**Kick-off: tracked bomb disposal robot**

Police bomb squads need a robot that can go down the aisle of a bus or train, look over the seats and handle a suspect package while the operator stays outside. We will build a tracked robot with an arm, a claw and a raised camera, about 100 a year.

**Moving**
- Drives along a 480 mm aisle.
- 6 km/h on the level; stairs of 180 mm rise at 40°.
- Stows under 600 mm high in a van rack.
- 73 kg ready to drive. Two people carry it, and each handhold takes 400 N.
- The rear tow point takes 900 N, from a dragged load of about 90 kg.

**Working**
- Lifts 8 kg at full reach, with the claw 1 m beyond the front of the tracks.
- Grips objects up to 200 mm across.
- A camera 1.2 m above the floor, raised and aimed by the operator.
- Carries the squads' certified disruptor: 32 mm barrel, 1.5 kg, two M4 threads 43 mm apart in its collar. It must be free to recoil 50 mm.

**Power and control**
- 24 V. A mission lasts 2 hours, mostly standing and looking.
- Control by radio or by tether. After an emergency stop the arm must hold its position.

**Surroundings and service**
- Rain, road dirt and hosing down afterwards.
- One technician must reach the battery and electronics without taking the arm off.

**Money**
- Parts and assembly: at most €30,000 a robot.
- Tooling for the whole product: at most €50,000.

Processes and suppliers are open. Where a target can't be met, I want the shortfall in writing, with the number.

**Design reasoning**

## What the aisle and the arm ask for

Three demands pull against each other: a narrow body, a long arm and a low mass. I size the arm first, straight and level with 8 kg in the claw. The links are 424 and 500 mm, and the load hangs 385 mm beyond the wrist.

| Joint | From the load | With the arm's own weight | Drive, rated |
|---|---|---|---|
| Shoulder | 78.5 N × 1.309 m = 103 N m | about 202 N m | 215 N m |
| Elbow | 78.5 N × 0.885 m = 69 N m | about 112 N m | 119 N m |
| Wrist | 78.5 N × 0.385 m = 30 N m | about 35 N m | 42 N m |

The turret carries no gravity load on the level. Across a 10° slope it needs 202 × sin 10° = 35 N m, and its drive gives 40.

## Choices that shape the robot

| Question | Chosen | Alternative | Why it loses |
|---|---|---|---|
| Stairs | Plain tracks and a sprung tail bar | Swinging flipper tracks outside | Two 40 mm flippers make 432 mm into 512 mm, too wide for the aisle |
| Track drive | All three axles a side, by chain | One driven sprocket | A thrown track would leave that side without drive |
| Shoulder | Two strain-wave sets | Worm wheel | A 45 N m set has 40 mm centres; scaled to 202 N m it needs about 66 mm and a 102 mm wheel, with the worm outside that |
| Camera | Two-stage telescopic mast that folds | Single folding pole | For 1.2 m it is 925 mm long; folded, it lies over the turret and past the hull's front |
| Battery | Two 12 V 8 Ah lead-acid blocks | Lithium pack | It would save a few kilograms, but costs more and needs its own protection and charger |
| Arm links | Milled from plate | Castings | Each link and cover needs its own tool, and the tooling money goes to tracks and wheels |

## Tracks inside 432 mm

The hull is 250 mm wide with an 80 mm track on each side. The axle ends are the widest points, at 432 mm.

Each side has a 350 W right-angle gearmotor. Its 15:1 gearbox and a 13-to-19-tooth chain stage make 22:1. At 160 rpm the 220 mm wheels run at 6.6 km/h. A 40° stair needs 81 kg × 9.81 × sin 40° = 511 N, or 28 N m a side. That lies above the 18 N m rating and below the 60 N m peak, so stairs are short-time work.

At that peak the 06B chain pulls 60 N m / 28.9 mm = 2.1 kN, against a breaking load of 8.9 kN.

The track's aramid ply hardly stretches, so the front axle housings slide 7 mm each way and a jack bolt sets the tension. Each axle runs in two tapered roller bearings. The whole robot on one wheel bends the 20 mm axle with 795 N × 50 mm = 40 N m, about 51 MPa.

## Torque through a slim arm

The shoulder has a size 25, 100:1 strain-wave set in each cheek. One 30:1 worm motor inside the upper arm drives both. The elbow uses one more of the same set, which keeps the number of bought types down. The wrist load is small enough for the 45 N m worm set.

Dowels carry torque past the screws. At the elbow's 160 N m peak, three 4 mm dowels on a 30 mm circle would see 3.6 kN each, 283 MPa in shear, without any help from the screws' grip. Hardened pins take that, as they shear at 700 MPa or more.

The claw's actuator pulls 2,700 N on two 20 mm levers: 27 N m a finger, or 119 N at the tips. Holding 8 kg between the pads then needs a friction coefficient of 0.33.

The disruptor slides on two bought dampers with 50 mm of stroke.

## Pieces, materials and processes

| Family | Material | Process | What it asks of the shape |
|---|---|---|---|
| Hull tub, end panels | aluminium 5052-H32, 4 and 8 mm | laser, bend, weld | 4 mm inside bend radius |
| Deck | aluminium 6061-T6, 6 mm | laser, tap | flat; the bonded rails stiffen it |
| Arm links, cheeks, claw and camera housings | aluminium 6061-T6 | milling | pocket corners that a cutter can leave |
| Fork plates, fingers, trunnions | aluminium 7075-T6 | laser or turning | flat or round |
| Axles; wrist shaft | stainless 303; 42CrMo4 | turning | bearing seats on one axis |
| Wheel discs, 12 a robot | PA6-GF30 | injection moulding | draft, even walls, one shape for both sides |
| Tracks | natural rubber on aramid | compression moulding | cord punched clear of the guide screws |
| Chain shoes, mast guides | acetal | milling | plain blocks |

Only wheel discs and tracks get moulds. That is how the tooling limit decides the rest.

Bearings, reducers, motors, chains, cameras, gas springs and the track motors' amplifier are bought; the motor and controller boards are made to our own layout.

## Water, cables and the stop button

The deck lies on 9.5 mm foam squeezed to 6 mm. Axles have lip seals and the turret a V-ring. The bolted covers of arm, claw and camera head go down on sealant, the deck box and the turret motor's hood on rubber gaskets.

The arm harness is 9 mm thick. It winds in a spiral under the turret, rises through the turret's hollow centre and loops into the upper arm. That loop stands ahead of the shoulder and can snag, so it needs a guard that leaves it room to bend. The mast's coiled cord stretches with it.

The stop button opens the main contactor and the supply of the brakes. Tracks, shoulder, elbow, wrist and roll have spring-applied brakes; the other drives lock themselves. Absolute encoders keep track of the arm's position.

## Building it and opening it

1. Weld and coat the hull; fit axles, motors and chains.
2. Fit the electronics and battery, and plug the boards from above.
3. Build claw, forearm and upper arm on the bench, then join them to the turret plate.
4. Bolt turret and arm to the deck, and pin the deck to the hull.
5. Add mast, tail bar, wheels and tracks; jack the front axles forward.

For service, two latches free the deck. It opens 60° with the arm on it, held by a damped, self-arresting gas spring. Should the spring lose its gas, deck and arm would fall on the technician, so a rigid prop must lock them open. Its load at 60°, its seats on hull and deck and its place when the deck is shut have to be worked out. Wing nuts release the battery straps. Dowel holes across some arm joints are reamed together, so those pieces are replaced as marked sets.

## Check against the brief

| Target | Verdict |
|---|---|
| 480 mm aisle | Met: 432 mm |
| 6 km/h | Met by gearing: 6.6 km/h |
| Stairs, 180 mm at 40° | Thrust met for short climbs; balance to be tested. Getting onto the first step is **missed**: its edge lies 51 mm above the front axle. Only grip on the riser lifts the nose there, so the arm must help, claw pressed on a tread; its joint loads have to be worked out |
| Stowed under 600 mm | To be tested: mast 275 + 620 cos 70° + 27 sin 70° = 512 mm; whole robot estimated at 525 mm |
| 73 kg | **Missed**: about 81 kg estimated. 8 kg must come off: a weight list has to show where, the arm first, as a lighter hull tips sooner, and whether the lithium pack is worth its price. The loads that tip the robot, ahead and abeam, then have to be worked out again |
| Handholds, 400 N | To be tested: the front rod sees 6.2 N m / 98 mm³ = 63 MPa where it is welded to its steel feet, up to 200 N × 54 mm / 98 mm³ = 110 MPa in its middle, and the 3 mm weld about 37 MPa. Each foot passes 9 N m to the panel. A single M6 screw in the rod's 10 mm end would have a lever of 5 mm and a pull of 1.8 kN. The foot is 32 mm tall and has two screws, one above the other; the lower one lies 26 mm from the edge that the foot tips on, and pulls 346 N. Half of 81 kg is 397 N, so an uneven share exceeds the 400 N: both handholds must be proof-loaded above the heavier end's share |
| Tow point, 900 N | Met: with all of it on one eye, the bar sees under 35 MPa and yields at about 240; the nearer M8 screw pulls 900 N × 135 / 80 = 1.5 kN, and even soft stainless holds 7 kN. The robot weighs 795 N, so its tracks slip before they pull that much |
| 1 m beyond the tracks | Met: 1,150 mm |
| 8 kg at full reach | Balance met ahead, where about 10.9 kg tips it. The drives aren't shown to suffice: 202 of 215 N m at the shoulder and 112 of 119 at the elbow rest on an estimated arm weight, which the weight list has to settle. **Missed abeam**, where about 5.9 kg tips the robot. A strain gauge and the controller are to stop the arm at 4.5 kg there, and lower on slopes. The aisle forbids a wider stance: is 4.5 kg abeam enough for the squads? |
| 200 mm objects | Opening met: about 250 mm at the tips. Grip **missed**: at 200 mm each pad stands 26° open with the object at its outer end, 33° at its inner end, and pushes the object outward, which takes a friction coefficient of up to tan 33° = 0.65 to hold. Wet rubber may not give that: the pads must swivel to lie flat on the object. Their pivots, and the room for them in the shut claw, have to be worked out |
| Camera at 1.2 m | Met: 1,388 mm |
| Disruptor | Fit and 50 mm stroke met; recoil to be tested |
| 24 V | Met: two 12 V blocks in series |
| 2 hours | To be tested: 29.5 W of cameras, sensors and links takes 59 of 192 Wh; long drives shorten the mission. An energy budget has to add driving, lamps and brakes, and count the battery's capacity at a 2-hour discharge |
| Radio or tether | Both fitted; range to be tested |
| Holds after a stop | Every arm drive has a brake or locks itself; holding not shown yet. The shoulder's brake needs 202 N m / (100 × 30) = 0.07 N m at its motor: brake torques have to be specified, then tested with 8 kg |
| Rain and hosing | To be tested; the arm's load bows the deck and takes about 1 mm of the foam's 3.5 mm squeeze |
| Battery access | Layout met; safe access **missed** until a prop locks the deck open; lifting the deck by hand, with the arm on its rest, to be tested |
| €30,000; €50,000 tooling | Not costed: both totals have to be worked out from quotes before release. Served by lead-acid blocks, the shared reducer type and only two moulded pieces |

One stowing limit remains: with the claw folded back, the mast has to stay upright, 275 + 620 = 895 mm high. That pose misses the 600 mm, so the rack needs one with the claw clear of the folded mast, still to be drawn.

The model that follows doesn't have the prop, the swivelling pads, the harness guard or the lighter parts yet. Next:

1. Work out and draw the prop, the swivelling pads and the harness guard; no release without them.
2. Work out the arm's joint loads, then try a wet first step with its help, also before release.
3. Find the 8 kg, work out the tipping loads without them and get the buyer's answer, before release too; a first robot can be built meanwhile.

design.py (build123d, millimetres) builds the pieces and their assembly, and ends with product, the parts list, where each made piece names the folder of its shop programs. Its other words: bodies: what moves as one, the first standing still; joins: how the copies of a body hold; joints: a tree, each at 0 in the pose drawn; stops: copies that meet at the end of a range; loops: pins that close a linkage; couples: gears, screws, belts and cables; rolls: how it runs on the floor; springs: their two ends; cables: drawn only; order: each copy with the way it comes from, and how far; show: about six seconds of the product at work; along: threaded on before the wire is fixed; yearly: how many are made in a year; spec: the ratings, loads, sizes and flows of such a product; drives: what moves each axis; tools: tool points with their payload; tolerances: datums, sizes and fits that matter, by piece. Part 1 of 7:

FILE: design.py
"""Six-wheeled tracked bomb disposal robot with a turret arm, a claw and a powered camera mast.

x is forward, y to the robot's left, z up; the origin is on the floor under the middle axle.
The arm's pieces are drawn about their link's joint, with x along the link.
"""
import functools
import math

from build123d import *


# ---------------------------------------------------------------- standard sizes
PITCH = {2.5: 0.45, 3: 0.5, 4: 0.7, 5: 0.8, 6: 1, 8: 1.25, 10: 1.5}
CLEARANCE = {2.5: 2.9, 3: 3.4, 4: 4.5, 5: 5.5, 6: 6.6, 8: 9, 10: 11}
CAP_HEAD = {3: 5.5, 4: 7, 5: 8.5, 6: 10, 8: 13}
BEARINGS = {"625": (5, 16, 5), "32004": (20, 42, 15), "3801": (12, 21, 7), "6804": (20, 32, 7), "6808": (40, 52, 7), "6810": (50, 65, 7), "7902": (15, 28, 7)}
CHAIN_PITCH, CHAIN_PLATE, ROLLER_D = 9.525, 8.2, 6.35  # ISO 606 06B-1
EDGE_BREAK = 0.3  # on the outer edges of deck and links, which a hand meets; it is cut, and not drawn
LEAD_IN, LEAD_HOLE, GROMMET_HOLE, HARNESS_HOLE, GROMMET_SUNK = 0.5, 7, 12.2, 15, 1.2
AXLE_SEAT, LINK_SEAT, WORM_SEAT, ROLL_SEAT, PAN_SEAT = (BEARINGS[size][1] - 0.02 for size in ("32004", "6804", "7902", "6808", "3801"))  # N7
SHOULDER_SEAT, INPUT_SEAT = (BEARINGS[size][1] - 0.01 for size in ("6810", "625"))  # K7, M7
AXLE_JOURNAL, SHOULDER_JOURNAL, LINK_JOURNAL, WORM_JOURNAL, ROLL_JOURNAL, PAN_JOURNAL = (BEARINGS[size][0] + 0.01 for size in ("32004", "6810", "6804", "7902", "6808", "3801"))  # k6
INPUT_JOURNAL = BEARINGS["625"][0] + 0.004  # k5
TIGHT, EASY = -0.02, 0.02  # a dowel's hole in the piece that keeps it, and in the one that slides onto it
NUTS = {4: (7, 3.2, 5), 5: (8, 4.7, 6.2), 6: (10, 5.2, 7), 8: (13, 6.8, 9.2)}  # across flats, height, height with a nylon insert
SIDES = {"left": 1, "right": -1}


def four(u, v, about=(0, 0)):
    return [(about[0] + a * u, about[1] + b * v) for a in (-1, 1) for b in (-1, 1)]


def polar(r, angle, about=(0, 0)):
    return (about[0] + r * math.cos(math.radians(angle)), about[1] + r * math.sin(math.radians(angle)))


def turned_by(points, angle, about=(0, 0)):
    return [polar(math.hypot(u, v), math.degrees(math.atan2(v, u)) + angle, about) for u, v in points]


def circle_of(count, d, start=0, about=(0, 0)):
    return [polar(d / 2, start + 360 * k / count, about) for k in range(count)]


def both(*points):
    """The points and their mirror images across the first axis."""
    return [(u, s * v) for u, v in points for s in (-1, 1)]


def across(*points):
    """The points and their mirror images across the second axis."""
    return [(s * u, v) for u, v in points for s in (-1, 1)]


# ---------------------------------------------------------------- pose
SHOULDER_ANGLE, FOREARM_ANGLE, CLAW_ANGLE = 103, -33.5, 27  # each above the level
WHEEL_TURN = {"rear": 5, "middle": 5, "front": 45}

# ---------------------------------------------------------------- hull and deck
HULL_X, HULL_Y, HULL_BOTTOM, HULL_TOP, FITTING_TOP = 370, 125, 70, 192, 196
TUB_T, TUB_LIP, PANEL_T = 4, 25, 8
TUB_X, FLOOR, WALL_Y = HULL_X - PANEL_T, HULL_BOTTOM + TUB_T, HULL_Y - TUB_T
FOAM_T, FOAM_GAP = 3, 2  # the battery's pads are squeezed by a third
GASKET_T, GASKET_GAP, GASKET_Y, DECK_T = 9.5, 6, 112, 6  # 3/8 inch foam; of its 3.5 of squeeze, 2.5 stay where the arm bows the deck
DECK_Z = HULL_TOP + GASKET_GAP
DECK_TOP = DECK_Z + DECK_T
RAIL, RAIL_Y, RAIL_END, RAIL_CAP = 25, 112.5, 335, 3
RAIL_TOP = DECK_TOP + RAIL
RAIL_SCREWS = [-345 + 82.5 * k for k in range(9)]
SLOT_MOUTH, SLOT_LIP, SLOT_W, SLOT_DEPTH = 6.5, 2, 12, 7
HINGE, HINGE_R, HINGE_W, HINGE_PIN, DECK_OPEN = (-392, 214), 17, 24.5, 10, 60
KNUCKLE_Y, LUG_Y, LUG_FOOT, HEEL_R = 87.25, 112, -HULL_X - 12, 5
KNUCKLE_SCREWS, LUG_SCREWS, KNUCKLE_PLUG = (-360, -346), (166, 184), (HINGE, 125, HINGE_R)
SPRING_FOOT, SPRING_TOP, SPRING_GAP, SPRING_EAR, SPRING_BASE = (-345, 147), (-160, 187), 10.4, 4, 9  # the deck's gas spring
SPRING_LUG_SCREWS, SPRING_NOSE = [(-143, 0), (-129, 0)], 45
SPRING_LENGTH = math.dist(SPRING_FOOT, SPRING_TOP)
SPRING_STROKE = math.dist(SPRING_FOOT, turned_by([(SPRING_TOP[0] - HINGE[0], SPRING_TOP[1] - HINGE[1])], DECK_OPEN, HINGE)[0]) - SPRING_LENGTH
LATCH_Y, LATCH_SCREWS, KEEPER_SCREWS = 85, four(14.5, 22, (0, 156)), both((359, 7))
HOOK, HOOK_OPEN = (HULL_X + 9.5, 172), 30
FRONT_CAMERA_Z, DRIVE_CAMERA, CAMERA_WINDOW, CAMERA_SCREWS = 155, (40, 36), 28, four(15, 13)
FRONT_EYES, REAR_EYES, BAR_EYES = across((52, 140)), across((80, 160)), across((95, 123))
GRAB_Y, GRAB_Z, GRAB_D, GRAB_OUT, GRAB_BEND, FRONT_PLUGS = 54, 106, 10, 45, 20, across((69, 106))
GRAB_FOOT, GRAB_TAPS = (14, 18, 32), [(0, -10), (0, 10)]  # tall feet, as a lift tips them on their upper edge
GRAB_SCREWS = across(*[(GRAB_Y, GRAB_Z + z) for _, z in GRAB_TAPS])
TOW_BAR, TOW_BAR_Z, TOW_BAR_SCREWS, TOW_BAR_MIDDLE = (20, 240, 30), 123, across((40, 123)), [(0, 116), (0, 130)]
HANDLE, HANDLE_D, HANDLE_Y, HANDLE_T, HANDLE_SCREWS = (-440, 258), 25, 44, 10, (152, 168)
EYE_PLATE, EYE_PLATE_T, REAR_PLUGS = 38, 3, [(-32, 152), (-32, 176)]

# ---------------------------------------------------------------- running gear
AXLE_PITCH, AXLE_Z, AXLE_D = 309.5, 129, 20
AXLES = {"rear": -AXLE_PITCH, "middle": 0, "front": AXLE_PITCH}
WHEEL_R, WHEEL_W, RIM_R, FLANGE_R, DISC_T = 110, 64, 76, 84, 3.5
DISC_FILLET, RIB_FILLET, GATE_FLAT = DISC_T / 2, 1.5, FLANGE_R - 0.7  # the gate's vestige lies on a flat of the flange, clear of the tyre
TRACK_Y, TRACK_W, BELT_TOOTH, BELT_T, CLEAT_H = 175, 80, 2.5, 6, 13
CLEATS, GUIDES, TEETH_A_GUIDE = 32, 16, 12
GUIDE_T, GUIDE_W, GUIDE_SPAN, GUIDE_LEG, GUIDE_SCREWS, GUIDE_COLLAR = 3, 22, 73, 52, both((0, 18)), 2.5
GUIDE_SLOT = (18, GUIDE_LEG - 11)
RIB_TIP, TYRE_SQUEEZE = 0.5, 2  # the front axle is jacked forward until the track squeezes the tyres so far
AXLE_SLIDE, JACK, JACK_AT, JACK_BOLT = 7, (15, 20, 32), (262, 111), 45  # the front housings slide so far each way
JACK_SCREWS = [(JACK_AT[0], AXLE_Z + z) for z in (-10, 10)]
CORD_PLY, CORD_HOLE = (4, 5), 12  # aramid, outside the pitch line
HUB_HEX, HUB_D, WHEEL_BOLTS, RIBS = 35, 28, circle_of(5, 104, 36), 5
AXLE_IN, AXLE_OUT, LYNCH_Y = 76, 216, 211  # from the middle of the hull
AXLE_BEARINGS, CUP_W, CUP_LIP = (113, 118), 12, 39  # the backs of two tapered roller bearings' cups
CUPS_FROM, CUPS_TO = AXLE_BEARINGS[0] - CUP_W, AXLE_BEARINGS[1] + CUP_W
CONES_FROM, CONES_TO = AXLE_BEARINGS[0] - BEARINGS["32004"][2], AXLE_BEARINGS[1] + BEARINGS["32004"][2]
HOUSING_D, HOUSING_FLANGE, CAP_D, HOUSING_SCREWS = 50, 95, 84, four(11.5, 34)  # the flange covers the wall's slots wherever it is set
CAP_Y, SEAL_Y, AXLE_SEAL, HUB_Y = 132, 134, (28, 42, 7), TRACK_Y - WHEEL_W / 2
LYNCH_EYE, LYNCH_RING = 17, 28
SPROCKET_KEY_Y, SHORT_KEY, LONG_KEY = 88, 18, 28
INNER_CHAIN, OUTER_CHAIN, AXLE_TEETH, PINION_TEETH = 76, 90, 19, 13
DRIVE_X, DRIVE_Y, DRIVE_FEET = -177, 34, four(28, 18)
BED_T, BED_BOLTS = 15, four(53, 50, (DRIVE_X, 0))
WALL_SHOE, SHOE_Y, MOTOR_SHOE_X, SHOE_SCREWS = (-177, 176), OUTER_CHAIN - 7, -243, (-9, 9)
IDLER, IDLER_TEETH, IDLER_SLOT = (55, 120.3), 13, (97, 125)  # its slot takes up 3 to 24 mm of chain, more than two links
IDLER_POST, IDLER_OFFSET, PINION_SCREW = (30, 10), 8, -8
IDLER_CHAINS = {"rear": (-1, OUTER_CHAIN), "front": (1, INNER_CHAIN)}  # which way each axle chain runs from the middle axle, and where it lies
GUARD_X, GUARD_TOPS, GUARD_Y, GUARD_T = (110, 195, 262), (158, 142), 63, 3  # lower under the arm's harness
SKID_X, SKID_TOP, SKID_BOTTOM, SKID_W, SKID_T = 155, 100, 46, 60, 3
SKID_SCREWS, BRACKET_SCREWS = both((0, 12)), four(10, 11, (0, 129))

# ---------------------------------------------------------------- battery and electronics, all
BATTERY, BATTERY_SHEET, TERMINALS, TERMINAL_H, STRAP_W = (151, 65, 95), 2, both((63.5, 22.5)), 3, 18  # 12 V 8 Ah block, both terminals at one end
BATTERY_BOLTS = four(93, BATTERY[1] / 2)
BATTERY_FLOOR, BATTERY_LIP, STRAP_LEG, STRAP_END, TRAY_SIDE = FLOOR + BATTERY_SHEET, 18, BATTERY[0] / 2 + 0.4, 106, BATTERY[1] + BATTERY_SHEET + 0.4
BATTERY_Z, STRAP_Z = BATTERY_FLOOR + FOAM_GAP, BATTERY_FLOOR + NUTS[5][1]
STRAP_H = BATTERY_Z + BATTERY[2] - STRAP_Z
TRAY, TRAY_X, TRAY_T, MOUNT_H = (244, 120), 232, 3, 15
TRAY_Z = FLOOR + MOUNT_H
TRAY_TOP = TRAY_Z + TRAY_T
TRAY_MOUNTS = [*both((148, 35)), (346, -35), (346, 36)]
BOARD_T, LOW_SPACER, HIGH_SPACER = 1.6, 12, 15
MOTOR_BOARD, MOTOR_BOARD_AT, MOTOR_BOARD_SCREWS = (72, 80), (148, 20), four(31, 35)  # three in a stack, with their plugs in an open aisle on the right
CONTROLLER, CONTROLLER_AT, CONTROLLER_SCREWS = (72, 118), (224, 0), four(31, 54)  # nothing lies over it, and its plugs go in from above
MICRO_FIT, NANO_FIT = 3, 2.5  # the pitches of Molex 43045 and 105310
MOTOR_ROW, CONTROLLER_ROW, NANO_FIT_ROW = 31, 47, 45  # each socket is (x, end of the board, poles, pitch); no two on a board take the same plug
MOTOR_SOCKETS, MOTOR_INLET = [(0, -1, 12, MICRO_FIT), (-19.5, -1, 4, MICRO_FIT)], 19.5
CONTROLLER_SOCKETS = [(-21, 1, 6, MICRO_FIT), (-6, 1, 4, MICRO_FIT), (6, 1, 2, MICRO_FIT), (20.5, 1, 8, MICRO_FIT), (-24, -1, 6, NANO_FIT), (-12.5, -1, 4, NANO_FIT), (2, -1, 8, NANO_FIT), (21, -1, 10, MICRO_FIT)]
AMPLIFIER, CONTACTOR, FUSE, BATTERY_PLUG = (300, -30), (288, 33), (328, 33), (96, 0)
AMPLIFIER_SCREWS, FOOT_SCREWS, PLUG_SCREWS = four(30, 26), both((0, 23)), both((0, 12))

# ---------------------------------------------------------------- deck fittings
BOX, BOX_X, BOX_Y, BOX_H, BOX_LID = (115, 150), -277.5, -20, 36, 5
SEAL_T, SEAL_GAP = 2, 1.6  # rubber gaskets, squeezed by a fifth
BOX_TOP, BOX_SCREWS = DECK_TOP + BOX_H, four(51, 68.5, (BOX_X, BOX_Y))
STOP_BUTTON, POWER_SWITCH, SPEAKER, MICROPHONE = (-245, -68), (-282, -72), (-248, 18), (-245, -25)
BOX_PLUGS = [(-312, -62), (-280, -5), (-310, -5)]  # antenna, mast, rear camera
TETHER_SOCKET, CHARGE_SOCKET = (-280, -39), (-185, 62)  # both stand free, for a hand round the plug's ring
BOX_GLAND, HOOD_GLAND = (0, DECK_TOP + 18), (0, 38)
TRANSMITTER, TRANSMITTER_SCREWS = (-303, 28), across((14, 0))
RADIO, MODEM, BOX_WAY, BOX_WAY_D, BREATHER, ARM_CONNECTOR = (-292, 22), (-244, 14), (-285, -42), 32, (-265, 44), (160, -66)
REST, REST_H, PAD_H = (-65, 0), 52, 14
ANTENNA_X, ANTENNA_SCREWS, ANTENNA_PIVOT_Z, ANTENNA_Z = -380, (-334, -314), 331, 410

# ---------------------------------------------------------------- tail bar
TAIL_PIVOT, TAIL_AXLE, STRUT_TOP, STRUT_FOOT = (-390, 90), (-610, 25), (-388, 182), (-555, 30)
TAIL_GAP, TAIL_T, TAIL_PIN, TAIL_LIFT = 20, 5, 8, 45
TAIL_SKID_SCREWS, TAIL_BRACES = [(-531 + 21 * k, 21 + 0.8 * k) for k in range(6)], [(-430, 63), (-395, 48)]
TAIL_ROLLER_D, TAIL_ROLLER_W, TAIL_ROLLER_Y = 50, 20, 58
TAIL_BLOCK_SCREWS, STRUT_BLOCK_SCREWS = [(0, 81), (0, 99)], [(0, 152), (0, 166)]
STRUT_LENGTH = math.dist(STRUT_TOP, STRUT_FOOT)
STRUT_STROKE = STRUT_LENGTH - math.dist(STRUT_TOP, polar(math.dist(STRUT_FOOT, TAIL_PIVOT), math.degrees(math.atan2(STRUT_FOOT[1] - TAIL_PIVOT[1], STRUT_FOOT[0] - TAIL_PIVOT[0])) - TAIL_LIFT, TAIL_PIVOT))

# ---------------------------------------------------------------- turret and shoulder
TURRET_X, TURRET_D, TURRET_Z, TURRET_TOP, TURRET_WAY = 255, 190, 206, 220, 36
RING_Z, RING_INNER, RING_OUTER = 176, circle_of(8, 80, 22.5), circle_of(8, 120, 22.5)  # slewing ring 65 x 135 x 22
TURRET_SEAL, SEAL_GROOVE, WEAR_RING, HARNESS_D = 160, (17, 7), (166, 182, 1), 9  # V-ring VL-160
GLAND_Z, GLAND_LIP, GLAND_H = 208, 6, 10
TRAY_SPACER, HARNESS_TRAY_T, HARNESS_POSTS = 50, 2, [polar(73, angle) for angle in (-50, 50, 180)]
HARNESS_TRAY_Z = DECK_Z - TRAY_SPACER - HARNESS_TRAY_T
TURRET_CHAIN_Z, TURRET_TEETH, TURRET_PINION_TEETH, TURRET_MOTOR_X = 166, 38, 11, 111
TURRET_MOTOR_SCREWS, HOOD_SCREWS, HOOD_H = circle_of(3, 44), both((-64, 29), (-32, 29)), 54
TENSIONER_D, TENSIONER_THROW, TENSIONER_ALONG, TENSIONER_Z = 36, 9, 45, 160
SHOULDER_Z, CHEEK_R, CHEEK_IN, CHEEK_OUT, COVER_T = 306, 45, 26, 65, 3
CHEEK_FOOT = TURRET_TOP - SHOULDER_Z
CHEEK_SCREWS, CHEEK_DOWELS = across((37, 38), (37, 57)), across((37, 47.5))
CHEEK_SEAM, SEAM_STEP, CHEEK_EDGE, CHEEK_PANEL, RECESS = 38, 0.5, 2, (38, 38, 3, (0, -11)), 0.5
SPLINE_D, SPLINE_Y, SPLINE_SCREWS, SPLINE_DOWELS = 85, 53, circle_of(8, 75, 22.5), circle_of(4, 75, 45)  # size 25 strain wave set
SPLINE_DOWEL_HOLE, FLEX_DOWEL_HOLE = 4.2, 4.1  # seat and pilot alone centre the splines; their dowels have room, which retaining compound fills, so that all bear alike
SPLINE_TAPS, CHEEK_TAPS = circle_of(4, 78)[:3], across((39, -60))
TRUNNION_Y, TRUNNION_PILOT, TRUNNION_SCREWS, TRUNNION_DOWELS = 27.5, 22, circle_of(6, 40, -13), circle_of(3, 40, 13)
TRUNNION_END, FLEX_SCREWS, FLEX_DOWELS = TRUNNION_Y + BEARINGS["6810"][2], circle_of(6, 30, 30), circle_of(3, 30, 60)
WAVE_FROM, WAVE_TO, INPUT_D, INPUT_FLAT = 48, 61, 8, 3.3
LAMP_SCREWS = [(32, -12), (32, -42)]

# ---------------------------------------------------------------- upper arm and forearm; outlines are circles (x, z, radius), hollow where negative
UPPER_ARM, FOREARM, ARM_Y, ARM_SPLIT, ARM_WALL, ARM_FLOOR, ARM_SKIN = 424, 500, 25, 16, 3.5, 19.5, 22
UPPER_OUTLINE = [(0, 0, 43), (130, -227, -200), (250, -149, -120), (345, -8, 40), (UPPER_ARM, 0, 46), (452, 60, 10), (235, 189, -150)]
UPPER_SCREWS = [(-37.5, 0), (-13, -35), (31, -33.5), (79, -26.7), (140, -21.6), (193, -22.5), (238, -23.3), (353, -42.3), (456, 58), (372, 52.5), (258, 35.2), (73, 36.3), (56, 36.5), (-22, 30.5)]
UPPER_DOWELS, UPPER_PLUGS = [(-33, 18), (400, 56)], [(51, 10), (70, 10), (78, -14), (349, -7), (359, 42), (363, 22), (378, 21)]
COVER_DOWEL_DEPTH, DOWEL_SLIDE = 6, 1  # the upper arm cover's dowel at the shoulder stands in a slot that points at the other
HATCH, HATCH_T, HATCH_SCREWS, HATCH_BOLT = (90, 238, -8, 60, 4), 2.5, [(95, 4), (99, 34), (189, 33), (230, 33), (230, -1)], [(171, 34.6)]
HARNESS_WAY, ELBOW_WAY, UPPER_WAY_Y = ((0, 0), -82, 43), ((382, 0), -88.5, 47.1), -4  # cable holes: about which centre, at what angle and radius
LOAD_SENSOR = (160, 180, -14, 24)  # on the upper arm's floor, across the section that bends
UPPER_VENT = (polar(56, 8), -82, 43)
SHOULDER_WORM, SHOULDER_TILT, SHOULDER_LUGS = 22, -12, across((22, -19))
FOREARM_OUTLINE = [(131, 21, 7), (200, -16, -30), (300, 0, 30), (FOREARM, 0, 38.5), (531, 60.5, 7.5), (340, 60.5, 7.5), (322, 14, -10), (298, 24, -20), (215, 14, 28), (131, 33, 7)]
FOREARM_SCREWS = [(300, -24.5), (385, -28.3), (456, -31.2), (450, 62.5), (342, 62)]
FOREARM_DOWELS, GREASE_WALL = [(520, 62.5)], (459.5, 464.5)
FORK_IN, FORK_T, FORK_ROOT = 26, 12, 206
FORK_OUTLINE = [(0, 0, 46), (124, -37, -40), (196, 26, 12)]
FORK_COVER_OUTLINE = [(0, 0, 46), (124, -37, -40), (172, 26, 13)]
FORK_SCREWS, FORK_DOWELS = [(149, 27), (164, 27), (179, 27)], [(134, 27), (194, 27)]
FORK_COVER_SCREWS, FORK_PANEL = [(-38, -12), (12, -38), (-4, 39), (104, 6), (104, 35)], ((-14, -3), (82, 18), 26)
FOREARM_WAYS = [((215, 14), 90, 28), ((420, -4), -92, 31), ((360, 0), 90, 68)]

# ---------------------------------------------------------------- drives of elbow and wrist, all
ELBOW_SET = ARM_Y + FORK_IN  # the elbow's strain wave set is the shoulder's, turned inward: what lies at z there, lies at y = ELBOW_SET - z
ELBOW_HEAD, ELBOW_TEETH, ELBOW_GEAR, ELBOW_CLIP, ELBOW_STUB_SCREWS = 92, 68, (65.5, 69.5), 69.55, circle_of(4, 38, 45)  # module 1
ELBOW_MOTOR_X, ELBOW_MOTOR_SCREWS, ELBOW_SPIGOT, ELBOW_WORM, ELBOW_TILT = UPPER_ARM - ELBOW_TEETH, circle_of(3, 30, 90), 16, 22, 8
WORM_TEETH, WORM_OFFSET, WORM_R, WHEEL_FACE = 30, 40, 9, 18
WORM_MODULE = 2 * (WORM_OFFSET - WORM_R) / WORM_TEETH
WHEEL_RIM, WHEEL_WINDOW = (WORM_TEETH + 3) * WORM_MODULE, 53
WORM_THREAD, WORM_BEARING, WORM_END, WORM_PIN = 12, 24, 31, -18
CARRIER_H, CARRIER_FROM, CARRIER_TO = 33, -33, 34
CARRIER_BOLTS, CARRIER_SCREWS = four(15.5, 12.5), four(10, 6, (0, WORM_OFFSET))
SHAFT_D, SHAFT_HEX, SHAFT_BEARING = 20, 17, 16
SHAFT_SHOULDER, SHAFT_END = FORK_IN - 0.2, FORK_IN + FORK_T - 0.2

# ---------------------------------------------------------------- tool mount on the forearm
TOOL_Y, TOOL_Z, DAMPER_OFFSET, BARREL_D, DAMPER_NECK = -110, 28, 44, 32, 28
TOOL_PLATE_Y, TOOL_PLATE_T, TOOL_PLATE_END = -52, 10, 421
TOOL_SCREWS, STEM_SCREWS = [(226, 24), (256, 7), (286, -9)], [(244, 28), (274, 28)]
CLAMP_FROM, CLAMP_TO, CLAMP_H, CLAMP_GAP = 220, 286, 128, 1
CLAMP_SCREWS = four(18, DAMPER_OFFSET / 2, ((CLAMP_FROM + CLAMP_TO) / 2, TOOL_Z))
YOKE_X, YOKE_T, BARREL_SCREWS, RECOIL = 372, 8, across((21.5, 0)), 50
SIGHT_SCREWS, LASERS, LASER_SCREWS = four(40, 10, (362, 52)), [(-88, 64), (-88, -12)], [(-47, 14), (-47, 46)]

# ---------------------------------------------------------------- claw
CLAW_IN, CLAW_OUT, CLAW_Y, CLAW_R, CLAW_END = 26, 85, 57, 37, 122
CLAW_BORE, CLAW_BORE_DEPTH = 51, 13  # it runs on past the end wall, through the pocket's round corner
BULKHEAD_END, CASE_END, FLANGE_X, HUB_X = 132, 156, 157, 163
CLAW_COVER_SCREWS, CASE_SCREWS = [(-32, 0), *both((30, 32), (100, 32))], four(24, 29, (CLAW_Y, 0))
CLAW_WAYS = [((70, 0), -90, CLAW_R)]
ROLL_TEETH, ROLL_PINION_TEETH, ROLL_FACE, ROLL_GEAR_X, ROLL_BEARINGS = 52, 46, 9, 135, (125, 147)  # module 1
ROLL_CLIP = CLAW_END - 0.5  # the circlip lies behind the bulkhead, where its lugs have room
ROLL_MOTOR_Y, SPUR_BACKLASH = CLAW_Y + (ROLL_TEETH + ROLL_PINION_TEETH) / 2, 0.08
FACE_SCREWS, HUB_SCREWS, SLIP_RING_SCREWS = circle_of(4, 26, 45), both((0, 25.5)), both((40, 17))
CLAW_CAMERA_SCREWS, STAY_PLUG, STAY_END = both((151, 9)), (128, -20), (127, -45)  # so low that the spacer clears the forearm when the claw is folded back
PIVOT_X, PIVOT_Z, GRIP_X, GRIP_STROKE, JAW_ANGLE, FINGER_PIN = 184, 20, 178, 11.7, 32.6, 6
GRIP_BITE, GRIP_SPARE = 0.1, 1  # the rod draws on past shut until the pads stop it, and has travel to spare there
FINGER_T, CRANK_T, TIP_W, TIP_END, PAD_T, PAD_SQUEEZE = 8, 4, 18, 410, 3, 0.2
KNUCKLE, BOW = (228, 69, 10), (226, 28, 48)
FINGER_SCREWS, TIP_SCREWS = [(228, 69), (193, 50)], [(339, 24), (346, 11)]

# ---------------------------------------------------------------- mast, about its folding pivot
MAST, MAST_FOLD, MAST_STROKE, TUBE_CORNER = (-345, 95, 275), 70, 262, 4
OUTER_TUBE, MIDDLE_TUBE, INNER_TUBE = (60, 3, 10, 356), (45, 2.5, 37, 370), (32, 2.5, 61, 425)  # width, wall, from, to
MAST_GAP, MAST_CHEEK_T, MAST_BASE_Z, MAST_DRAG = 61.7, 6, RAIL_TOP - MAST[2], (30, 1)  # each friction washer is squeezed by 15 %
MAST_KNOB = (18, 42.8)  # its screw enters the upright tube, and lies behind the folded one
MAST_BASE_SCREWS, MAST_CHEEK_SCREWS, BRIDGE_SCREWS = [(-10, RAIL_Y - MAST[1]), (18, RAIL_Y - MAST[1])], [(-24, -40), (34, -40)], [(-35, 41), (-35, 55)]
MAST_LEG, MAST_PIVOT, KNOB_SCREW, KNOB_TURNS = (18, -20), 7, 12, 6
FOOT_TAPS, LIFT_SCREWS, COLLAR_Z = across((15, 16)), four(21.5, 21.5), 70
OUTER_GUIDE_TAPS, MIDDLE_GUIDE_TAPS, MIDDLE_NUT_TAPS, INNER_NUT_TAPS = across((13, 346)), [(0, 365)], [(15.5, 43)], [(8.5, 67)]
REAR_CAMERA_X, CAMERA_FOOT_SCREWS = -72, both((-15, 10))
HEAD_Z, HEAD_TOP, PAN_X, HEAD_BOLT, POST_TAPS = 410, 443, 47, [(0, 417)], (418, 435)
INNER_TUBE_SCREWS, HEAD_SCREWS, HEAD_NOTCH = [(0, 400)], [(-8, 414.5), (-8, 438.5)], (-10, 428, 436)
HEAD_FLANK = Pos(PAN_X, 0, 0) * Rot(0, 0, math.degrees(math.atan2(17, PAN_X - 17) - math.asin(10 / math.hypot(17, PAN_X - 17))))  # the head bracket's right flank lies on y = -14 here
PAN_Z, PAN_TOP, PAN_FLOOR, TILT_Z, TILT_IN, TILT_OUT = 467, 510, 476, 589, 20, 44
SERVO_SCREWS, TILT_FOOT_SCREWS, TILT_COVER_SCREWS = across((6, -15)), across((19.5, 473), (19.5, 494)), across((18.3, 535))
PAN_RING_SCREWS, TILT_FLANGE_SCREWS, PAN_PLUG, PAN_WAY = across((19, 0)), across((5.5, 0)), (0, 500.5), (0, -28)
PAN_FRONT, PAN_FRONT_SCREWS, PAN_SIDE_SCREW = 24, [(y, 485) for y in (-29, -5, 13)], (10, 479.5)
ZOOM_FROM, ZOOM_TO, ZOOM_RIGHT, ZOOM_LEFT, ZOOM_H = -74, 36, -41, 19, 62
ZOOM_Y = (ZOOM_RIGHT + ZOOM_LEFT) / 2
ZOOM_LID_SCREWS, ZOOM_SCREWS, ZOOM_PLUG = four(50.5, 25.5, (-19, ZOOM_Y)), [(-40, ZOOM_Y), (5, ZOOM_Y)], (-18, 0)
COIL_FROM, COIL_TO, COIL_TURNS, COIL_R, CORD_D = 100, 364, 28, 7.5, 5


# ================================================================ sketches and features
UNIT = {"x": Vector(1, 0, 0), "y": Vector(0, 1, 0), "z": Vector(0, 0, 1)}
PLANES = {"x": Plane.YZ, "y": Plane.XZ, "z": Plane.XY}


def way(axis):
    return UNIT[axis[1]] * (1 if axis[0] == "+" else -1)


def signed(side, axis):
    return ("+" if side > 0 else "-") + axis


def moved(points, to):
    return [(u + to[0], v + to[1]) for u, v in points]


def facing(points, s):
    """Where the points of a round piece lie in x and z, when its own z looks toward the side s."""
    return [(u, -s * v) for u, v in points]


def seats(axis, points, face):
    """A place for each point on the face that looks along axis ("+y"), with z out of the face."""
    flat = PLANES[axis[1]]
    return [Plane(flat.from_local_coords(p) + UNIT[axis[1]] * face, flat.x_dir, way(axis)).location for p in points]


def outline(circles, inset=0):
    """The shape that a band takes anticlockwise round circles (u, v, radius); a negative radius is a hollow, none a corner."""
    circles = [(c[0], c[1], (c[2] if len(c) > 2 else 0) - inset) for c in circles]
    pairs = list(zip(circles, circles[1:] + circles[:1]))
    heading = [math.atan2(b[1] - a[1], b[0] - a[0]) + math.asin((a[2] - b[2]) / math.dist(a[:2], b[:2])) for a, b in pairs]
    touch = lambda c, t: (c[0] + c[2] * math.sin(t), c[1] - c[2] * math.cos(t))
    with BuildSketch() as sketch:
        with BuildLine():
            for k, (a, b) in enumerate(pairs):
                if a[2]:
                    swing = (heading[k] - heading[k - 1]) % math.tau - (math.tau if a[2] < 0 else 0)
                    ThreePointArc(touch(a, heading[k - 1]), touch(a, heading[k] - swing / 2), touch(a, heading[k]))
                Line(touch(a, heading[k]), touch(b, heading[k]))
        make_face()
    return sketch.sketch


def discs(d, points=((0, 0),)):
    with BuildSketch() as sketch:
        with Locations(*points):
            Circle(d / 2)
    return sketch.sketch


def rect(u0, u1, v0, v1, r=0):
    with BuildSketch() as sketch:
        with Locations(((u0 + u1) / 2, (v0 + v1) / 2)):
            RectangleRounded(abs(u1 - u0), abs(v1 - v0), r) if r else Rectangle(abs(u1 - u0), abs(v1 - v0))
    return sketch.sketch


def square(w, h, r=0, at=(0, 0)):
    return rect(at[0] - w / 2, at[0] + w / 2, at[1] - h / 2, at[1] + h / 2, r)


def slot(a, b, width):
    return outline([(*a, width / 2), (*b, width / 2)])


def hexagon(across_flats):
    with BuildSketch() as sketch:
        RegularPolygon(across_flats / 2, 6, major_radius=False)
    return sketch.sketch


def room(shape, bosses=(), boss_d=10, r=4.2, within=None):
    """A pocket's outline: the shape less its screw bosses, with the corners that a cutter leaves."""
    with BuildSketch() as sketch:
        add(shape)
        if bosses:
            add(discs(boss_d, bosses), mode=Mode.SUBTRACT)
        if within:
            add(within, mode=Mode.INTERSECT)
    rim = sketch.faces().sort_by(SortBy.AREA)[-1].outer_wire()
    return Sketch([Face(rim.offset_2d(-r).offset_2d(r))])


def pad(sketch, axis, start, end, mode=Mode.ADD):
    """Extrudes a sketch along x (drawn in y, z), y (x, z) or z (x, y)."""
    extrude(Pos(UNIT[axis] * min(start, end)) * (PLANES[axis] * sketch), amount=abs(end - start), dir=UNIT[axis], mode=mode)


def pocket(sketch, axis, start, end):
    pad(sketch, axis, start, end, Mode.SUBTRACT)


def half_section(steps):
    """The half section through (diameter, z) corners."""
    with BuildSketch(Plane.XZ) as sketch:
        Polygon(*[(d / 2, z) for d, z in steps], align=None)
    return sketch.sketch


def turn(steps, mode=Mode.ADD):
    revolve(half_section(steps), Axis.Z, mode=mode)


def drill(steps, places):
    """Cuts a round hole of (diameter, depth) corners down from each place."""
    with BuildPart() as tool:
        turn([(0, -steps[0][1]), *[(d, -depth) for d, depth in steps], (0, -steps[-1][1])])
    add([place * tool.part for place in places], mode=Mode.SUBTRACT)


def holes(d, axis, points, face, depth):
    drill([(d, 0), (d, depth)], seats(axis, points, face))


def clearance(m, axis, points, face, depth):
    holes(CLEARANCE[m], axis, points, face, depth)


def seat(d, axis, points, face, depth):
    """A bore that fits, with its lead-in."""
    drill([(d + 2 * LEAD_IN, 0), (d, LEAD_IN), (d, depth)], seats(axis, points, face))


def tapped(m, axis, points, face, depth):
    """A blind thread, over a pilot hole two pitches deeper."""
    core = round(m - PITCH[m], 2)
    drill([(m, 0), (m, depth), (core, depth), (core, depth + 2 * PITCH[m])], seats(axis, points, face))


def countersunk(m, axis, points, face, depth):
    head, hole = 2.24 * m, CLEARANCE[m]
    drill([(head, 0), (hole, (head - hole) / 2), (hole, depth)], seats(axis, points, face))


def counterbored(m, axis, points, face, sunk, depth):
    head = CAP_HEAD[m] + 1
    drill([(head, 0), (head, sunk), (CLEARANCE[m], sunk), (CLEARANCE[m], depth)], seats(axis, points, face))


def wall_seats(ways, y=0):
    """Places on the rim of a link, for ways given as (centre, angle, radius)."""
    return [Plane((polar(r, angle, c)[0], y, polar(r, angle, c)[1]), (0, 1, 0), (polar(1, angle)[0], 0, polar(1, angle)[1])).location for c, angle, r in ways]


def channel(width, height, t):
    """A U of sheet, open upward, bent at an inner radius of one thickness."""
    w = width / 2
    return outline([(w - 2 * t, 2 * t, 2 * t), (w, height), (w - t, height), (w - 2 * t, 2 * t, -t), (2 * t - w, 2 * t, -t), (t - w, height), (-w, height), (2 * t - w, 2 * t, 2 * t)])


def involute_gear(module, teeth, backlash, helix=0):
    """The transverse section of a hobbed gear, 20 degrees, with a tooth on +x."""
    lean = math.cos(math.radians(helix))
    pitch_r, pressure = module * teeth / 2 / lean, math.atan(math.tan(math.radians(20)) / lean)
    base, root, tip = pitch_r * math.cos(pressure), pitch_r - 1.25 * module, pitch_r + module
    involute = lambda r: math.tan(a := math.acos(min(base / r, 1))) - a
    half = lambda r: math.degrees(math.pi / (2 * teeth) - backlash / (2 * pitch_r) + involute(pitch_r) - involute(r))
    start = max(base, root)
    radii = [start, (start + tip) / 2, tip]
    with BuildSketch() as sketch:
        with BuildLine():
            for k in range(teeth):
                at, following = 360 * k / teeth, 360 * (k + 1) / teeth
                ThreePointArc(*[polar(r, at - half(r)) for r in radii])
                Line(polar(tip, at - half(tip)), polar(tip, at + half(tip)))
                ThreePointArc(*[polar(r, at + half(r)) for r in reversed(radii)])
                gap = [polar(start, at + half(start)), polar(root, at + half(start)), polar(root, following - half(start)), polar(start, following - half(start))]
                Polyline(*(gap if start > root else gap[1:3]))
        make_face()
    return sketch.sketch


def pitch_radius(teeth):
    return CHAIN_PITCH / (2 * math.sin(math.pi / teeth))


def chain_lean(teeth_a, teeth_b, apart):
    return math.degrees(math.asin((pitch_radius(teeth_b) - pitch_radius(teeth_a)) / apart))


def track_place(s):
    """A place on the track's pitch line, s along it from the middle of the top run, with z outward."""
    arc = math.pi * WHEEL_R
    laps, s = divmod(s + AXLE_PITCH, 2 * AXLE_PITCH + arc)
    run, swing = min(s, 2 * AXLE_PITCH) - AXLE_PITCH, math.degrees(max(s - 2 * AXLE_PITCH, 0) / WHEEL_R)
    return Rot(0, 180 * laps, 0) * Pos(run, 0, 0) * Rot(0, swing, 0) * Pos(0, 0, WHEEL_R)


TRACK_LENGTH = 4 * AXLE_PITCH + math.tau * WHEEL_R
GUIDE_PLACES = [track_place((k + 0.5) * TRACK_LENGTH / GUIDES) for k in range(GUIDES)]
GUIDE_HOLES = [place * hole for place in GUIDE_PLACES for hole in seats("+z", GUIDE_SCREWS, BELT_T)]
TURRET_LEAN = chain_lean(TURRET_PINION_TEETH, TURRET_TEETH, TURRET_X - TURRET_MOTOR_X)
TENSIONER = polar(TENSIONER_ALONG, TURRET_LEAN, polar(pitch_radius(TURRET_PINION_TEETH) + CHAIN_PLATE / 2 + 0.05 + TENSIONER_D / 2 - TENSIONER_THROW, 90 + TURRET_LEAN, (TURRET_MOTOR_X, 0)))


# ================================================================ hull
def make_hull_tub():
    t, side, top, low = TUB_T, HULL_Y - 2 * TUB_T, HULL_TOP - 2 * TUB_T, HULL_BOTTOM + 2 * TUB_T
    lip, fixed = HULL_Y - TUB_LIP, [(AXLES[axle], AXLE_Z) for axle in ("rear", "middle")]
    half = [(side, low, 2 * t), (side, top, 2 * t), (lip, HULL_TOP, 0), (lip, HULL_TOP - t, 0), (side, top, -t), (side, low, -t)]
    with BuildPart() as tub:
        pad(outline(half + [(-y, z, r) for y, z, r in reversed(half)]), "x", -TUB_X, TUB_X)
        for s in SIDES.values():
            wall = signed(s, "y")
            holes(HOUSING_D + 0.4, wall, fixed, s * HULL_Y, t)
            clearance(5, wall, [p for axle in fixed for p in moved(HOUSING_SCREWS, axle)], s * HULL_Y, t)
            for z, half_length, width in ((0, 0, HOUSING_D + 0.4), *[(v, u, CLEARANCE[5]) for u, v in HOUSING_SCREWS if u > 0]):  # the front housing slides in these
                pocket(slot(*moved(across((half_length + AXLE_SLIDE, z)), (AXLES["front"], AXLE_Z)), width), "y", s * WALL_Y, s * HULL_Y)
            holes(4, wall, [p for x in (-SKID_X, SKID_X) for p in moved(BRACKET_SCREWS, (x, 0))], s * HULL_Y, t)
            countersunk(5, wall, [(WALL_SHOE[0] + x, WALL_SHOE[1]) for x in SHOE_SCREWS] + JACK_SCREWS, s * HULL_Y, t)
        feet = [(MOTOR_SHOE_X, INNER_CHAIN), *[(end * IDLER[0], y + IDLER_OFFSET + IDLER_POST[1] / 2) for end, y in IDLER_CHAINS.values()]]
        countersunk(5, "-z", BED_BOLTS + BATTERY_BOLTS + both(*[(at + x, y) for at, y in feet for x in SHOE_SCREWS]), HULL_BOTTOM, t)
        countersunk(4, "-z", TRAY_MOUNTS, HULL_BOTTOM, t)
    return tub.part


def end_panel():
    return rect(-HULL_Y, HULL_Y, HULL_BOTTOM, HULL_TOP, 2 * TUB_T)


def make_front_panel():
    with BuildPart() as panel:
        pad(end_panel(), "x", TUB_X, HULL_X)
        for s in SIDES.values():  # the latches draw the deck down onto these ears
            pad(rect(s * (GASKET_Y + 2), s * HULL_Y, HULL_TOP - 2 * TUB_T, DECK_Z), "x", TUB_X, HULL_X)
        holes(CAMERA_WINDOW, "+x", [(0, FRONT_CAMERA_Z)], HULL_X, PANEL_T)
        clearance(3, "+x", moved(CAMERA_SCREWS, (0, FRONT_CAMERA_Z)), HULL_X, PANEL_T)
        clearance(6, "+x", GRAB_SCREWS, HULL_X, PANEL_T)
        holes(8, "+x", FRONT_EYES, HULL_X, PANEL_T)
        holes(5, "+x", FRONT_PLUGS, HULL_X, PANEL_T)
        holes(4, "+x", moved(LATCH_SCREWS, (LATCH_Y, 0)) + moved(LATCH_SCREWS, (-LATCH_Y, 0)), HULL_X, PANEL_T)
    return panel.part


def make_rear_panel():
    with BuildPart() as panel:
        pad(end_panel(), "x", -HULL_X, -TUB_X)
        holes(8, "-x", REAR_EYES, -HULL_X, PANEL_T)
        holes(6, "-x", across(*[(LUG_Y, z) for z in LUG_SCREWS]) + REAR_PLUGS, -HULL_X, PANEL_T)
        clearance(8, "-x", TOW_BAR_SCREWS, -HULL_X, PANEL_T)
        holes(5, "-x", TOW_BAR_MIDDLE, -HULL_X, PANEL_T)
        clearance(5, "-x", across(*[(HANDLE_Y + HANDLE_T / 2, z) for z in HANDLE_SCREWS]) + TAIL_BLOCK_SCREWS + STRUT_BLOCK_SCREWS, -HULL_X, PANEL_T)
    return panel.part


def make_eye_plate():
    with BuildPart() as plate:
        pad(square(EYE_PLATE, EYE_PLATE, 7), "z", 0, EYE_PLATE_T)
        clearance(8, "+z", [(0, 0)], EYE_PLATE_T, EYE_PLATE_T)
    return plate.part


def make_deck_gasket():
    with BuildPart() as gasket:
        pad(square(2 * HULL_X, 2 * GASKET_Y, 3), "z", HULL_TOP, HULL_TOP + GASKET_T)
        pocket(square(2 * TUB_X, 2 * (HULL_Y - TUB_LIP), 6), "z", HULL_TOP, HULL_TOP + GASKET_T)
    return gasket.part


def make_camera_gasket():
    with BuildPart() as gasket:
        pad(square(*DRIVE_CAMERA, 3), "z", -SEAL_T, 0)
        holes(CAMERA_WINDOW, "+z", [(0, 0)], 0, SEAL_T)
        clearance(3, "+z", CAMERA_SCREWS, 0, SEAL_T)
    return gasket.part


def make_deck():
    turret, motor = (TURRET_X, 0), (TURRET_MOTOR_X, 0)
    with BuildPart() as deck:
        pad(square(2 * HULL_X, 2 * HULL_Y, 4), "z", DECK_Z, DECK_TOP)
        holes(103, "+z", [turret], DECK_TOP, DECK_T)
        holes(29, "+z", [motor], DECK_TOP, DECK_T)
        holes(BOX_WAY_D, "+z", [BOX_WAY], DECK_TOP, DECK_T)
        holes(20, "+z", [CHARGE_SOCKET], DECK_TOP, DECK_T)  # M20 x 1.5
        countersunk(6, "+z", moved(RING_OUTER, turret) + SPRING_LUG_SCREWS, DECK_TOP, DECK_T)
        holes(6, "+z", [TENSIONER], DECK_TOP, DECK_T)
        holes(5, "+z", both(*[(x, KNUCKLE_Y) for x in KNUCKLE_SCREWS]), DECK_TOP, DECK_T)
        holes(4, "+z", moved(KEEPER_SCREWS, (0, LATCH_Y)) + moved(KEEPER_SCREWS, (0, -LATCH_Y)) + moved(HARNESS_POSTS, turret), DECK_TOP, DECK_T)
        holes(3, "+z", moved(FOOT_SCREWS, RADIO) + moved(FOOT_SCREWS, MODEM) + moved(FOOT_SCREWS, ARM_CONNECTOR), DECK_TOP, DECK_T)
        countersunk(5, "-z", both(*[(x, RAIL_Y) for x in RAIL_SCREWS]) + moved(TURRET_MOTOR_SCREWS, motor), DECK_Z, DECK_T)
        countersunk(4, "-z", BOX_SCREWS + moved(HOOD_SCREWS, motor), DECK_Z, DECK_T)
        countersunk(6, "-z", [REST, *moved([MAST_LEG], MAST)], DECK_Z, DECK_T)
    return deck.part


def rail_section():
    """Corners of the T-slot profile: a slot in the top and in each side."""
    half, mouth, wide = RAIL / 2, SLOT_MOUTH / 2, SLOT_W / 2
    groove = [(mouth, half), (mouth, half - SLOT_LIP), (wide, half - SLOT_LIP), (wide, half - SLOT_DEPTH + 2), (wide - 2, half - SLOT_DEPTH)]
    face = [(half - 1, half), *groove, *[(-u, v) for u, v in reversed(groove)], (1 - half, half)]
    return [(v, -u) for u, v in face] + face + [(-v, u) for u, v in face] + [(1 - half, -half), (half - 1, -half)]


def make_rail():
    with BuildPart() as rail:
        pad(outline(rail_section()), "x", -HULL_X, RAIL_END)
        tapped(5, "-z", [(x, 0) for x in RAIL_SCREWS], -RAIL / 2, 12)
        tapped(4, "+x", [(0, 0)], RAIL_END, 10)
    return rail.part


def make_hinge_knuckle():
    x, z = HINGE
    heel = turned_by([(-HULL_X - HEEL_R - x, -27)], -DECK_OPEN, HINGE)[0]  # meets the rear panel when the deck is open
    with BuildPart() as knuckle:
        pad(outline([(x, z, HINGE_R), (*heel, HEEL_R), (x + 21, DECK_TOP - 4, -4), (-338, DECK_TOP), (-340, DECK_TOP + 8, 2), (-368, DECK_TOP + 16, -6)]), "y", -HINGE_W / 2, HINGE_W / 2)
        holes(8, "+y", [HINGE], HINGE_W / 2, HINGE_W)
        clearance(5, "+z", [(u, 0) for u in KNUCKLE_SCREWS], DECK_TOP + 10, 10)
        drill([(5, -1), (5, 8), (4.2, 8), (4.2, 9.6)], wall_seats([KNUCKLE_PLUG]))
    return knuckle.part


def make_hinge_lug():
    x, z = HINGE
    foot = LUG_FOOT
    with BuildPart() as lug:
        pad(outline([(x, z, HINGE_R), (foot - 6, 190, -6), (foot + 3, 160, 3), (-HULL_X, 157), (-HULL_X, FITTING_TOP)]), "y", -HINGE_W / 2, HINGE_W / 2)
        holes(HINGE_PIN + 0.1, "+y", [HINGE], HINGE_W / 2, HINGE_W)
        clearance(6, "-x", [(0, v) for v in LUG_SCREWS], foot, -HULL_X - foot)
    return lug.part


def make_spring_foot():
    x, z = SPRING_FOOT
    half, base = SPRING_GAP / 2 + SPRING_EAR, SPRING_BASE - TUB_X
    with BuildPart() as foot:
        pad(outline([(-TUB_X, z - 12), (base, z - 12), (x, z, 9), (base, z + 27), (-TUB_X, z + 27)]), "y", -half, half)
        pocket(square(SPRING_GAP, 60, 0, (0, z)), "x", base, x + 9)
        holes(TAIL_PIN + 0.1, "+y", [SPRING_FOOT], half, 2 * half)
        holes(5, "+x", STRUT_BLOCK_SCREWS, base, SPRING_BASE)
    return foot.part

def make_spring_lug():
    x, z = SPRING_TOP
    half, front = SPRING_GAP / 2 + SPRING_EAR, SPRING_LUG_SCREWS[-1][0] + 9
    with BuildPart() as lug:
        pad(outline([(x, z, 9), (front, z - 9), (front, DECK_Z), (x - 9, DECK_Z)]), "y", -half, half)
        pocket(rect(x - 20, x + 10, -SPRING_GAP / 2, SPRING_GAP / 2, 4.2), "z", z - 9, DECK_Z)
        holes(TAIL_PIN + 0.1, "+y", [SPRING_TOP], half, 2 * half)
        tapped(6, "+z", SPRING_LUG_SCREWS, DECK_Z, 16)
    return lug.part


def make_front_handle():
    with BuildPart() as handle:
        with BuildLine() as path:
            FilletPolyline((GRAB_FOOT[0], -GRAB_Y), (GRAB_OUT, -GRAB_Y), (GRAB_OUT, GRAB_Y), (GRAB_FOOT[0], GRAB_Y), radius=GRAB_BEND)
        with BuildSketch(Plane((GRAB_FOOT[0], -GRAB_Y, 0), z_dir=(1, 0, 0))):
            Circle(GRAB_D / 2)
        sweep(path=path.line)
    return handle.part


def make_handle_foot():
    deep, width, high = GRAB_FOOT
    with BuildPart() as foot:
        pad(square(width, high, 1), "x", 0, deep)
        tapped(6, "-x", GRAB_TAPS, 0, 10)
    return foot.part


def make_tow_bar():
    deep, length, high = TOW_BAR
    with BuildPart() as bar:
        pad(rect(-HULL_X - deep, -HULL_X, TOW_BAR_Z - high / 2, TOW_BAR_Z + high / 2), "y", -length / 2, length / 2)
        tapped(8, "+x", TOW_BAR_SCREWS, -HULL_X, 14)
        holes(8, "+x", BAR_EYES, -HULL_X, deep)
        clearance(5, "+x", TOW_BAR_MIDDLE, -HULL_X, deep)
    return bar.part


def make_handle_bracket():
    with BuildPart() as bracket:
        pad(outline([(-HULL_X, 144), (-HULL_X, FITTING_TOP), (-368, 258, -50), (*HANDLE, 16), (-380, 212, 68)]), "y", -HANDLE_T / 2, HANDLE_T / 2)
        clearance(6, "+y", [HANDLE], HANDLE_T / 2, HANDLE_T)
        holes(13, "+y", [STRUT_TOP], HANDLE_T / 2, HANDLE_T)  # the strut's pin comes out through this
        tapped(5, "+x", [(0, z) for z in HANDLE_SCREWS], -HULL_X, 14)
    return bracket.part


def spacer_bar(d, length, m, depth):
    """A round bar, tapped at both ends."""
    with BuildPart() as bar:
        turn([(0, 0), (d - 1, 0), (d, 0.5), (d, length - 0.5), (d - 1, length), (0, length)])
        if 2 * depth >= length:
            holes(m, "+z", [(0, 0)], length, length)
        else:
            tapped(m, "+z", [(0, 0)], length, depth)
            tapped(m, "-z", [(0, 0)], 0, depth)
    return bar.part


def make_handle_bar():
    return spacer_bar(HANDLE_D, 2 * HANDLE_Y, 6, 14)


# ================================================================ running gear; the axle's pieces have z outward from the middle of the hull
def keyseat(width, length, z, floor):
    pocket(slot((0, z - (length - width) / 2), (0, z + (length - width) / 2), width), "x", floor, floor + math.copysign(width, floor))


def make_axle():
    """A 20 degree cone leads the seal's lip onto its land."""
    slip, land = AXLE_D - 0.04, AXLE_SEAL[0]
    with BuildPart() as axle:
        turn([(0, AXLE_IN + 0.2), (AXLE_D - 1, AXLE_IN + 0.2), (AXLE_JOURNAL, AXLE_IN + 0.7), (AXLE_JOURNAL, CONES_TO), (land - 3, CONES_TO), (land, CONES_TO + 4), (land, HUB_Y - 0.5), (land - 1, HUB_Y),
              (slip, HUB_Y), (slip, AXLE_OUT - 1), (slip - 2, AXLE_OUT), (0, AXLE_OUT)])
        keyseat(6, SHORT_KEY, SPROCKET_KEY_Y, 6.5)
        keyseat(6, LONG_KEY, TRACK_Y, 6.5)
        tapped(8, "-z", [(0, 0)], AXLE_IN + 0.2, 17)
        holes(4.1, "+y", [(0, LYNCH_Y)], AXLE_D / 2, AXLE_D)
    return axle.part


def make_axle_housing():
    lip, bore = CUPS_FROM, AXLE_SEAT
    with BuildPart() as housing:
        turn([(CUP_LIP, lip - 3), (HOUSING_D - 2, lip - 3), (HOUSING_D, lip - 2), (HOUSING_D, HULL_Y), (HOUSING_FLANGE, HULL_Y), (HOUSING_FLANGE, CAP_Y), (bore + 1, CAP_Y), (bore, CAP_Y - LEAD_IN), (bore, lip), (CUP_LIP, lip)])
        clearance(5, "+z", HOUSING_SCREWS, CAP_Y, CAP_Y - HULL_Y)
    return housing.part


def make_axle_cap():  # its spigot centres the seal in the bearings' bore, and bears on the outer cup
    face, spigot, bore = SEAL_Y + AXLE_SEAL[2], AXLE_SEAT - 0.03, AXLE_SEAL[1]
    with BuildPart() as cap:
        turn([(CUP_LIP, CUPS_TO), (spigot - 0.6, CUPS_TO), (spigot, CUPS_TO + 0.3), (spigot, CAP_Y), (CAP_D, CAP_Y), (CAP_D, face - 1), (CAP_D - 2, face), (bore + 1, face), (bore, face - LEAD_IN), (bore, SEAL_Y), (CUP_LIP, SEAL_Y)])
        holes(5, "+z", HOUSING_SCREWS, face, face - CAP_Y)
    return cap.part


def make_jack_block():  # its bolt pushes the front axle's housing forward, and bears the track's pull
    length, width, high = JACK
    with BuildPart() as block:
        pad(square(length, width), "z", -high / 2, high / 2)
        holes(6, "+x", [(0, 0)], length / 2, length)
        tapped(5, "+y", [(0, z - AXLE_Z) for _, z in JACK_SCREWS], width / 2, 13)
    return block.part


def sleeve(bore, outside, length, edge=0):
    with BuildPart() as ring:
        rim = [(outside - 2 * edge, 0), (outside, edge), (outside, length - edge), (outside - 2 * edge, length)] if edge else [(outside, 0), (outside, length)]
        turn([(bore, 0), *rim, (bore, length)])
    return ring.part


def make_bearing_spacer():
    return sleeve(36, 41.8, AXLE_BEARINGS[1] - AXLE_BEARINGS[0], 0.3)


def make_inner_spacer():  # takes the end screw's clamp from one cone to the other, and is matched to the pair for their end play
    return sleeve(AXLE_D + 0.2, 25, AXLE_BEARINGS[1] - AXLE_BEARINGS[0], 0.3)


def make_wheel_hub():
    half, body = WHEEL_W / 2, WHEEL_W / 2 - DISC_T
    with BuildPart() as hub:
        pad(hexagon(HUB_HEX), "z", -body, body)
        pad(discs(HUB_D), "z", -half, half)
        seat(AXLE_D, "-z", [(0, 0)], -half, WHEEL_W)
        pocket(rect(0, 12.8, -3, 3), "z", -half, half)  # DIN 6885 keyway
    return hub.part
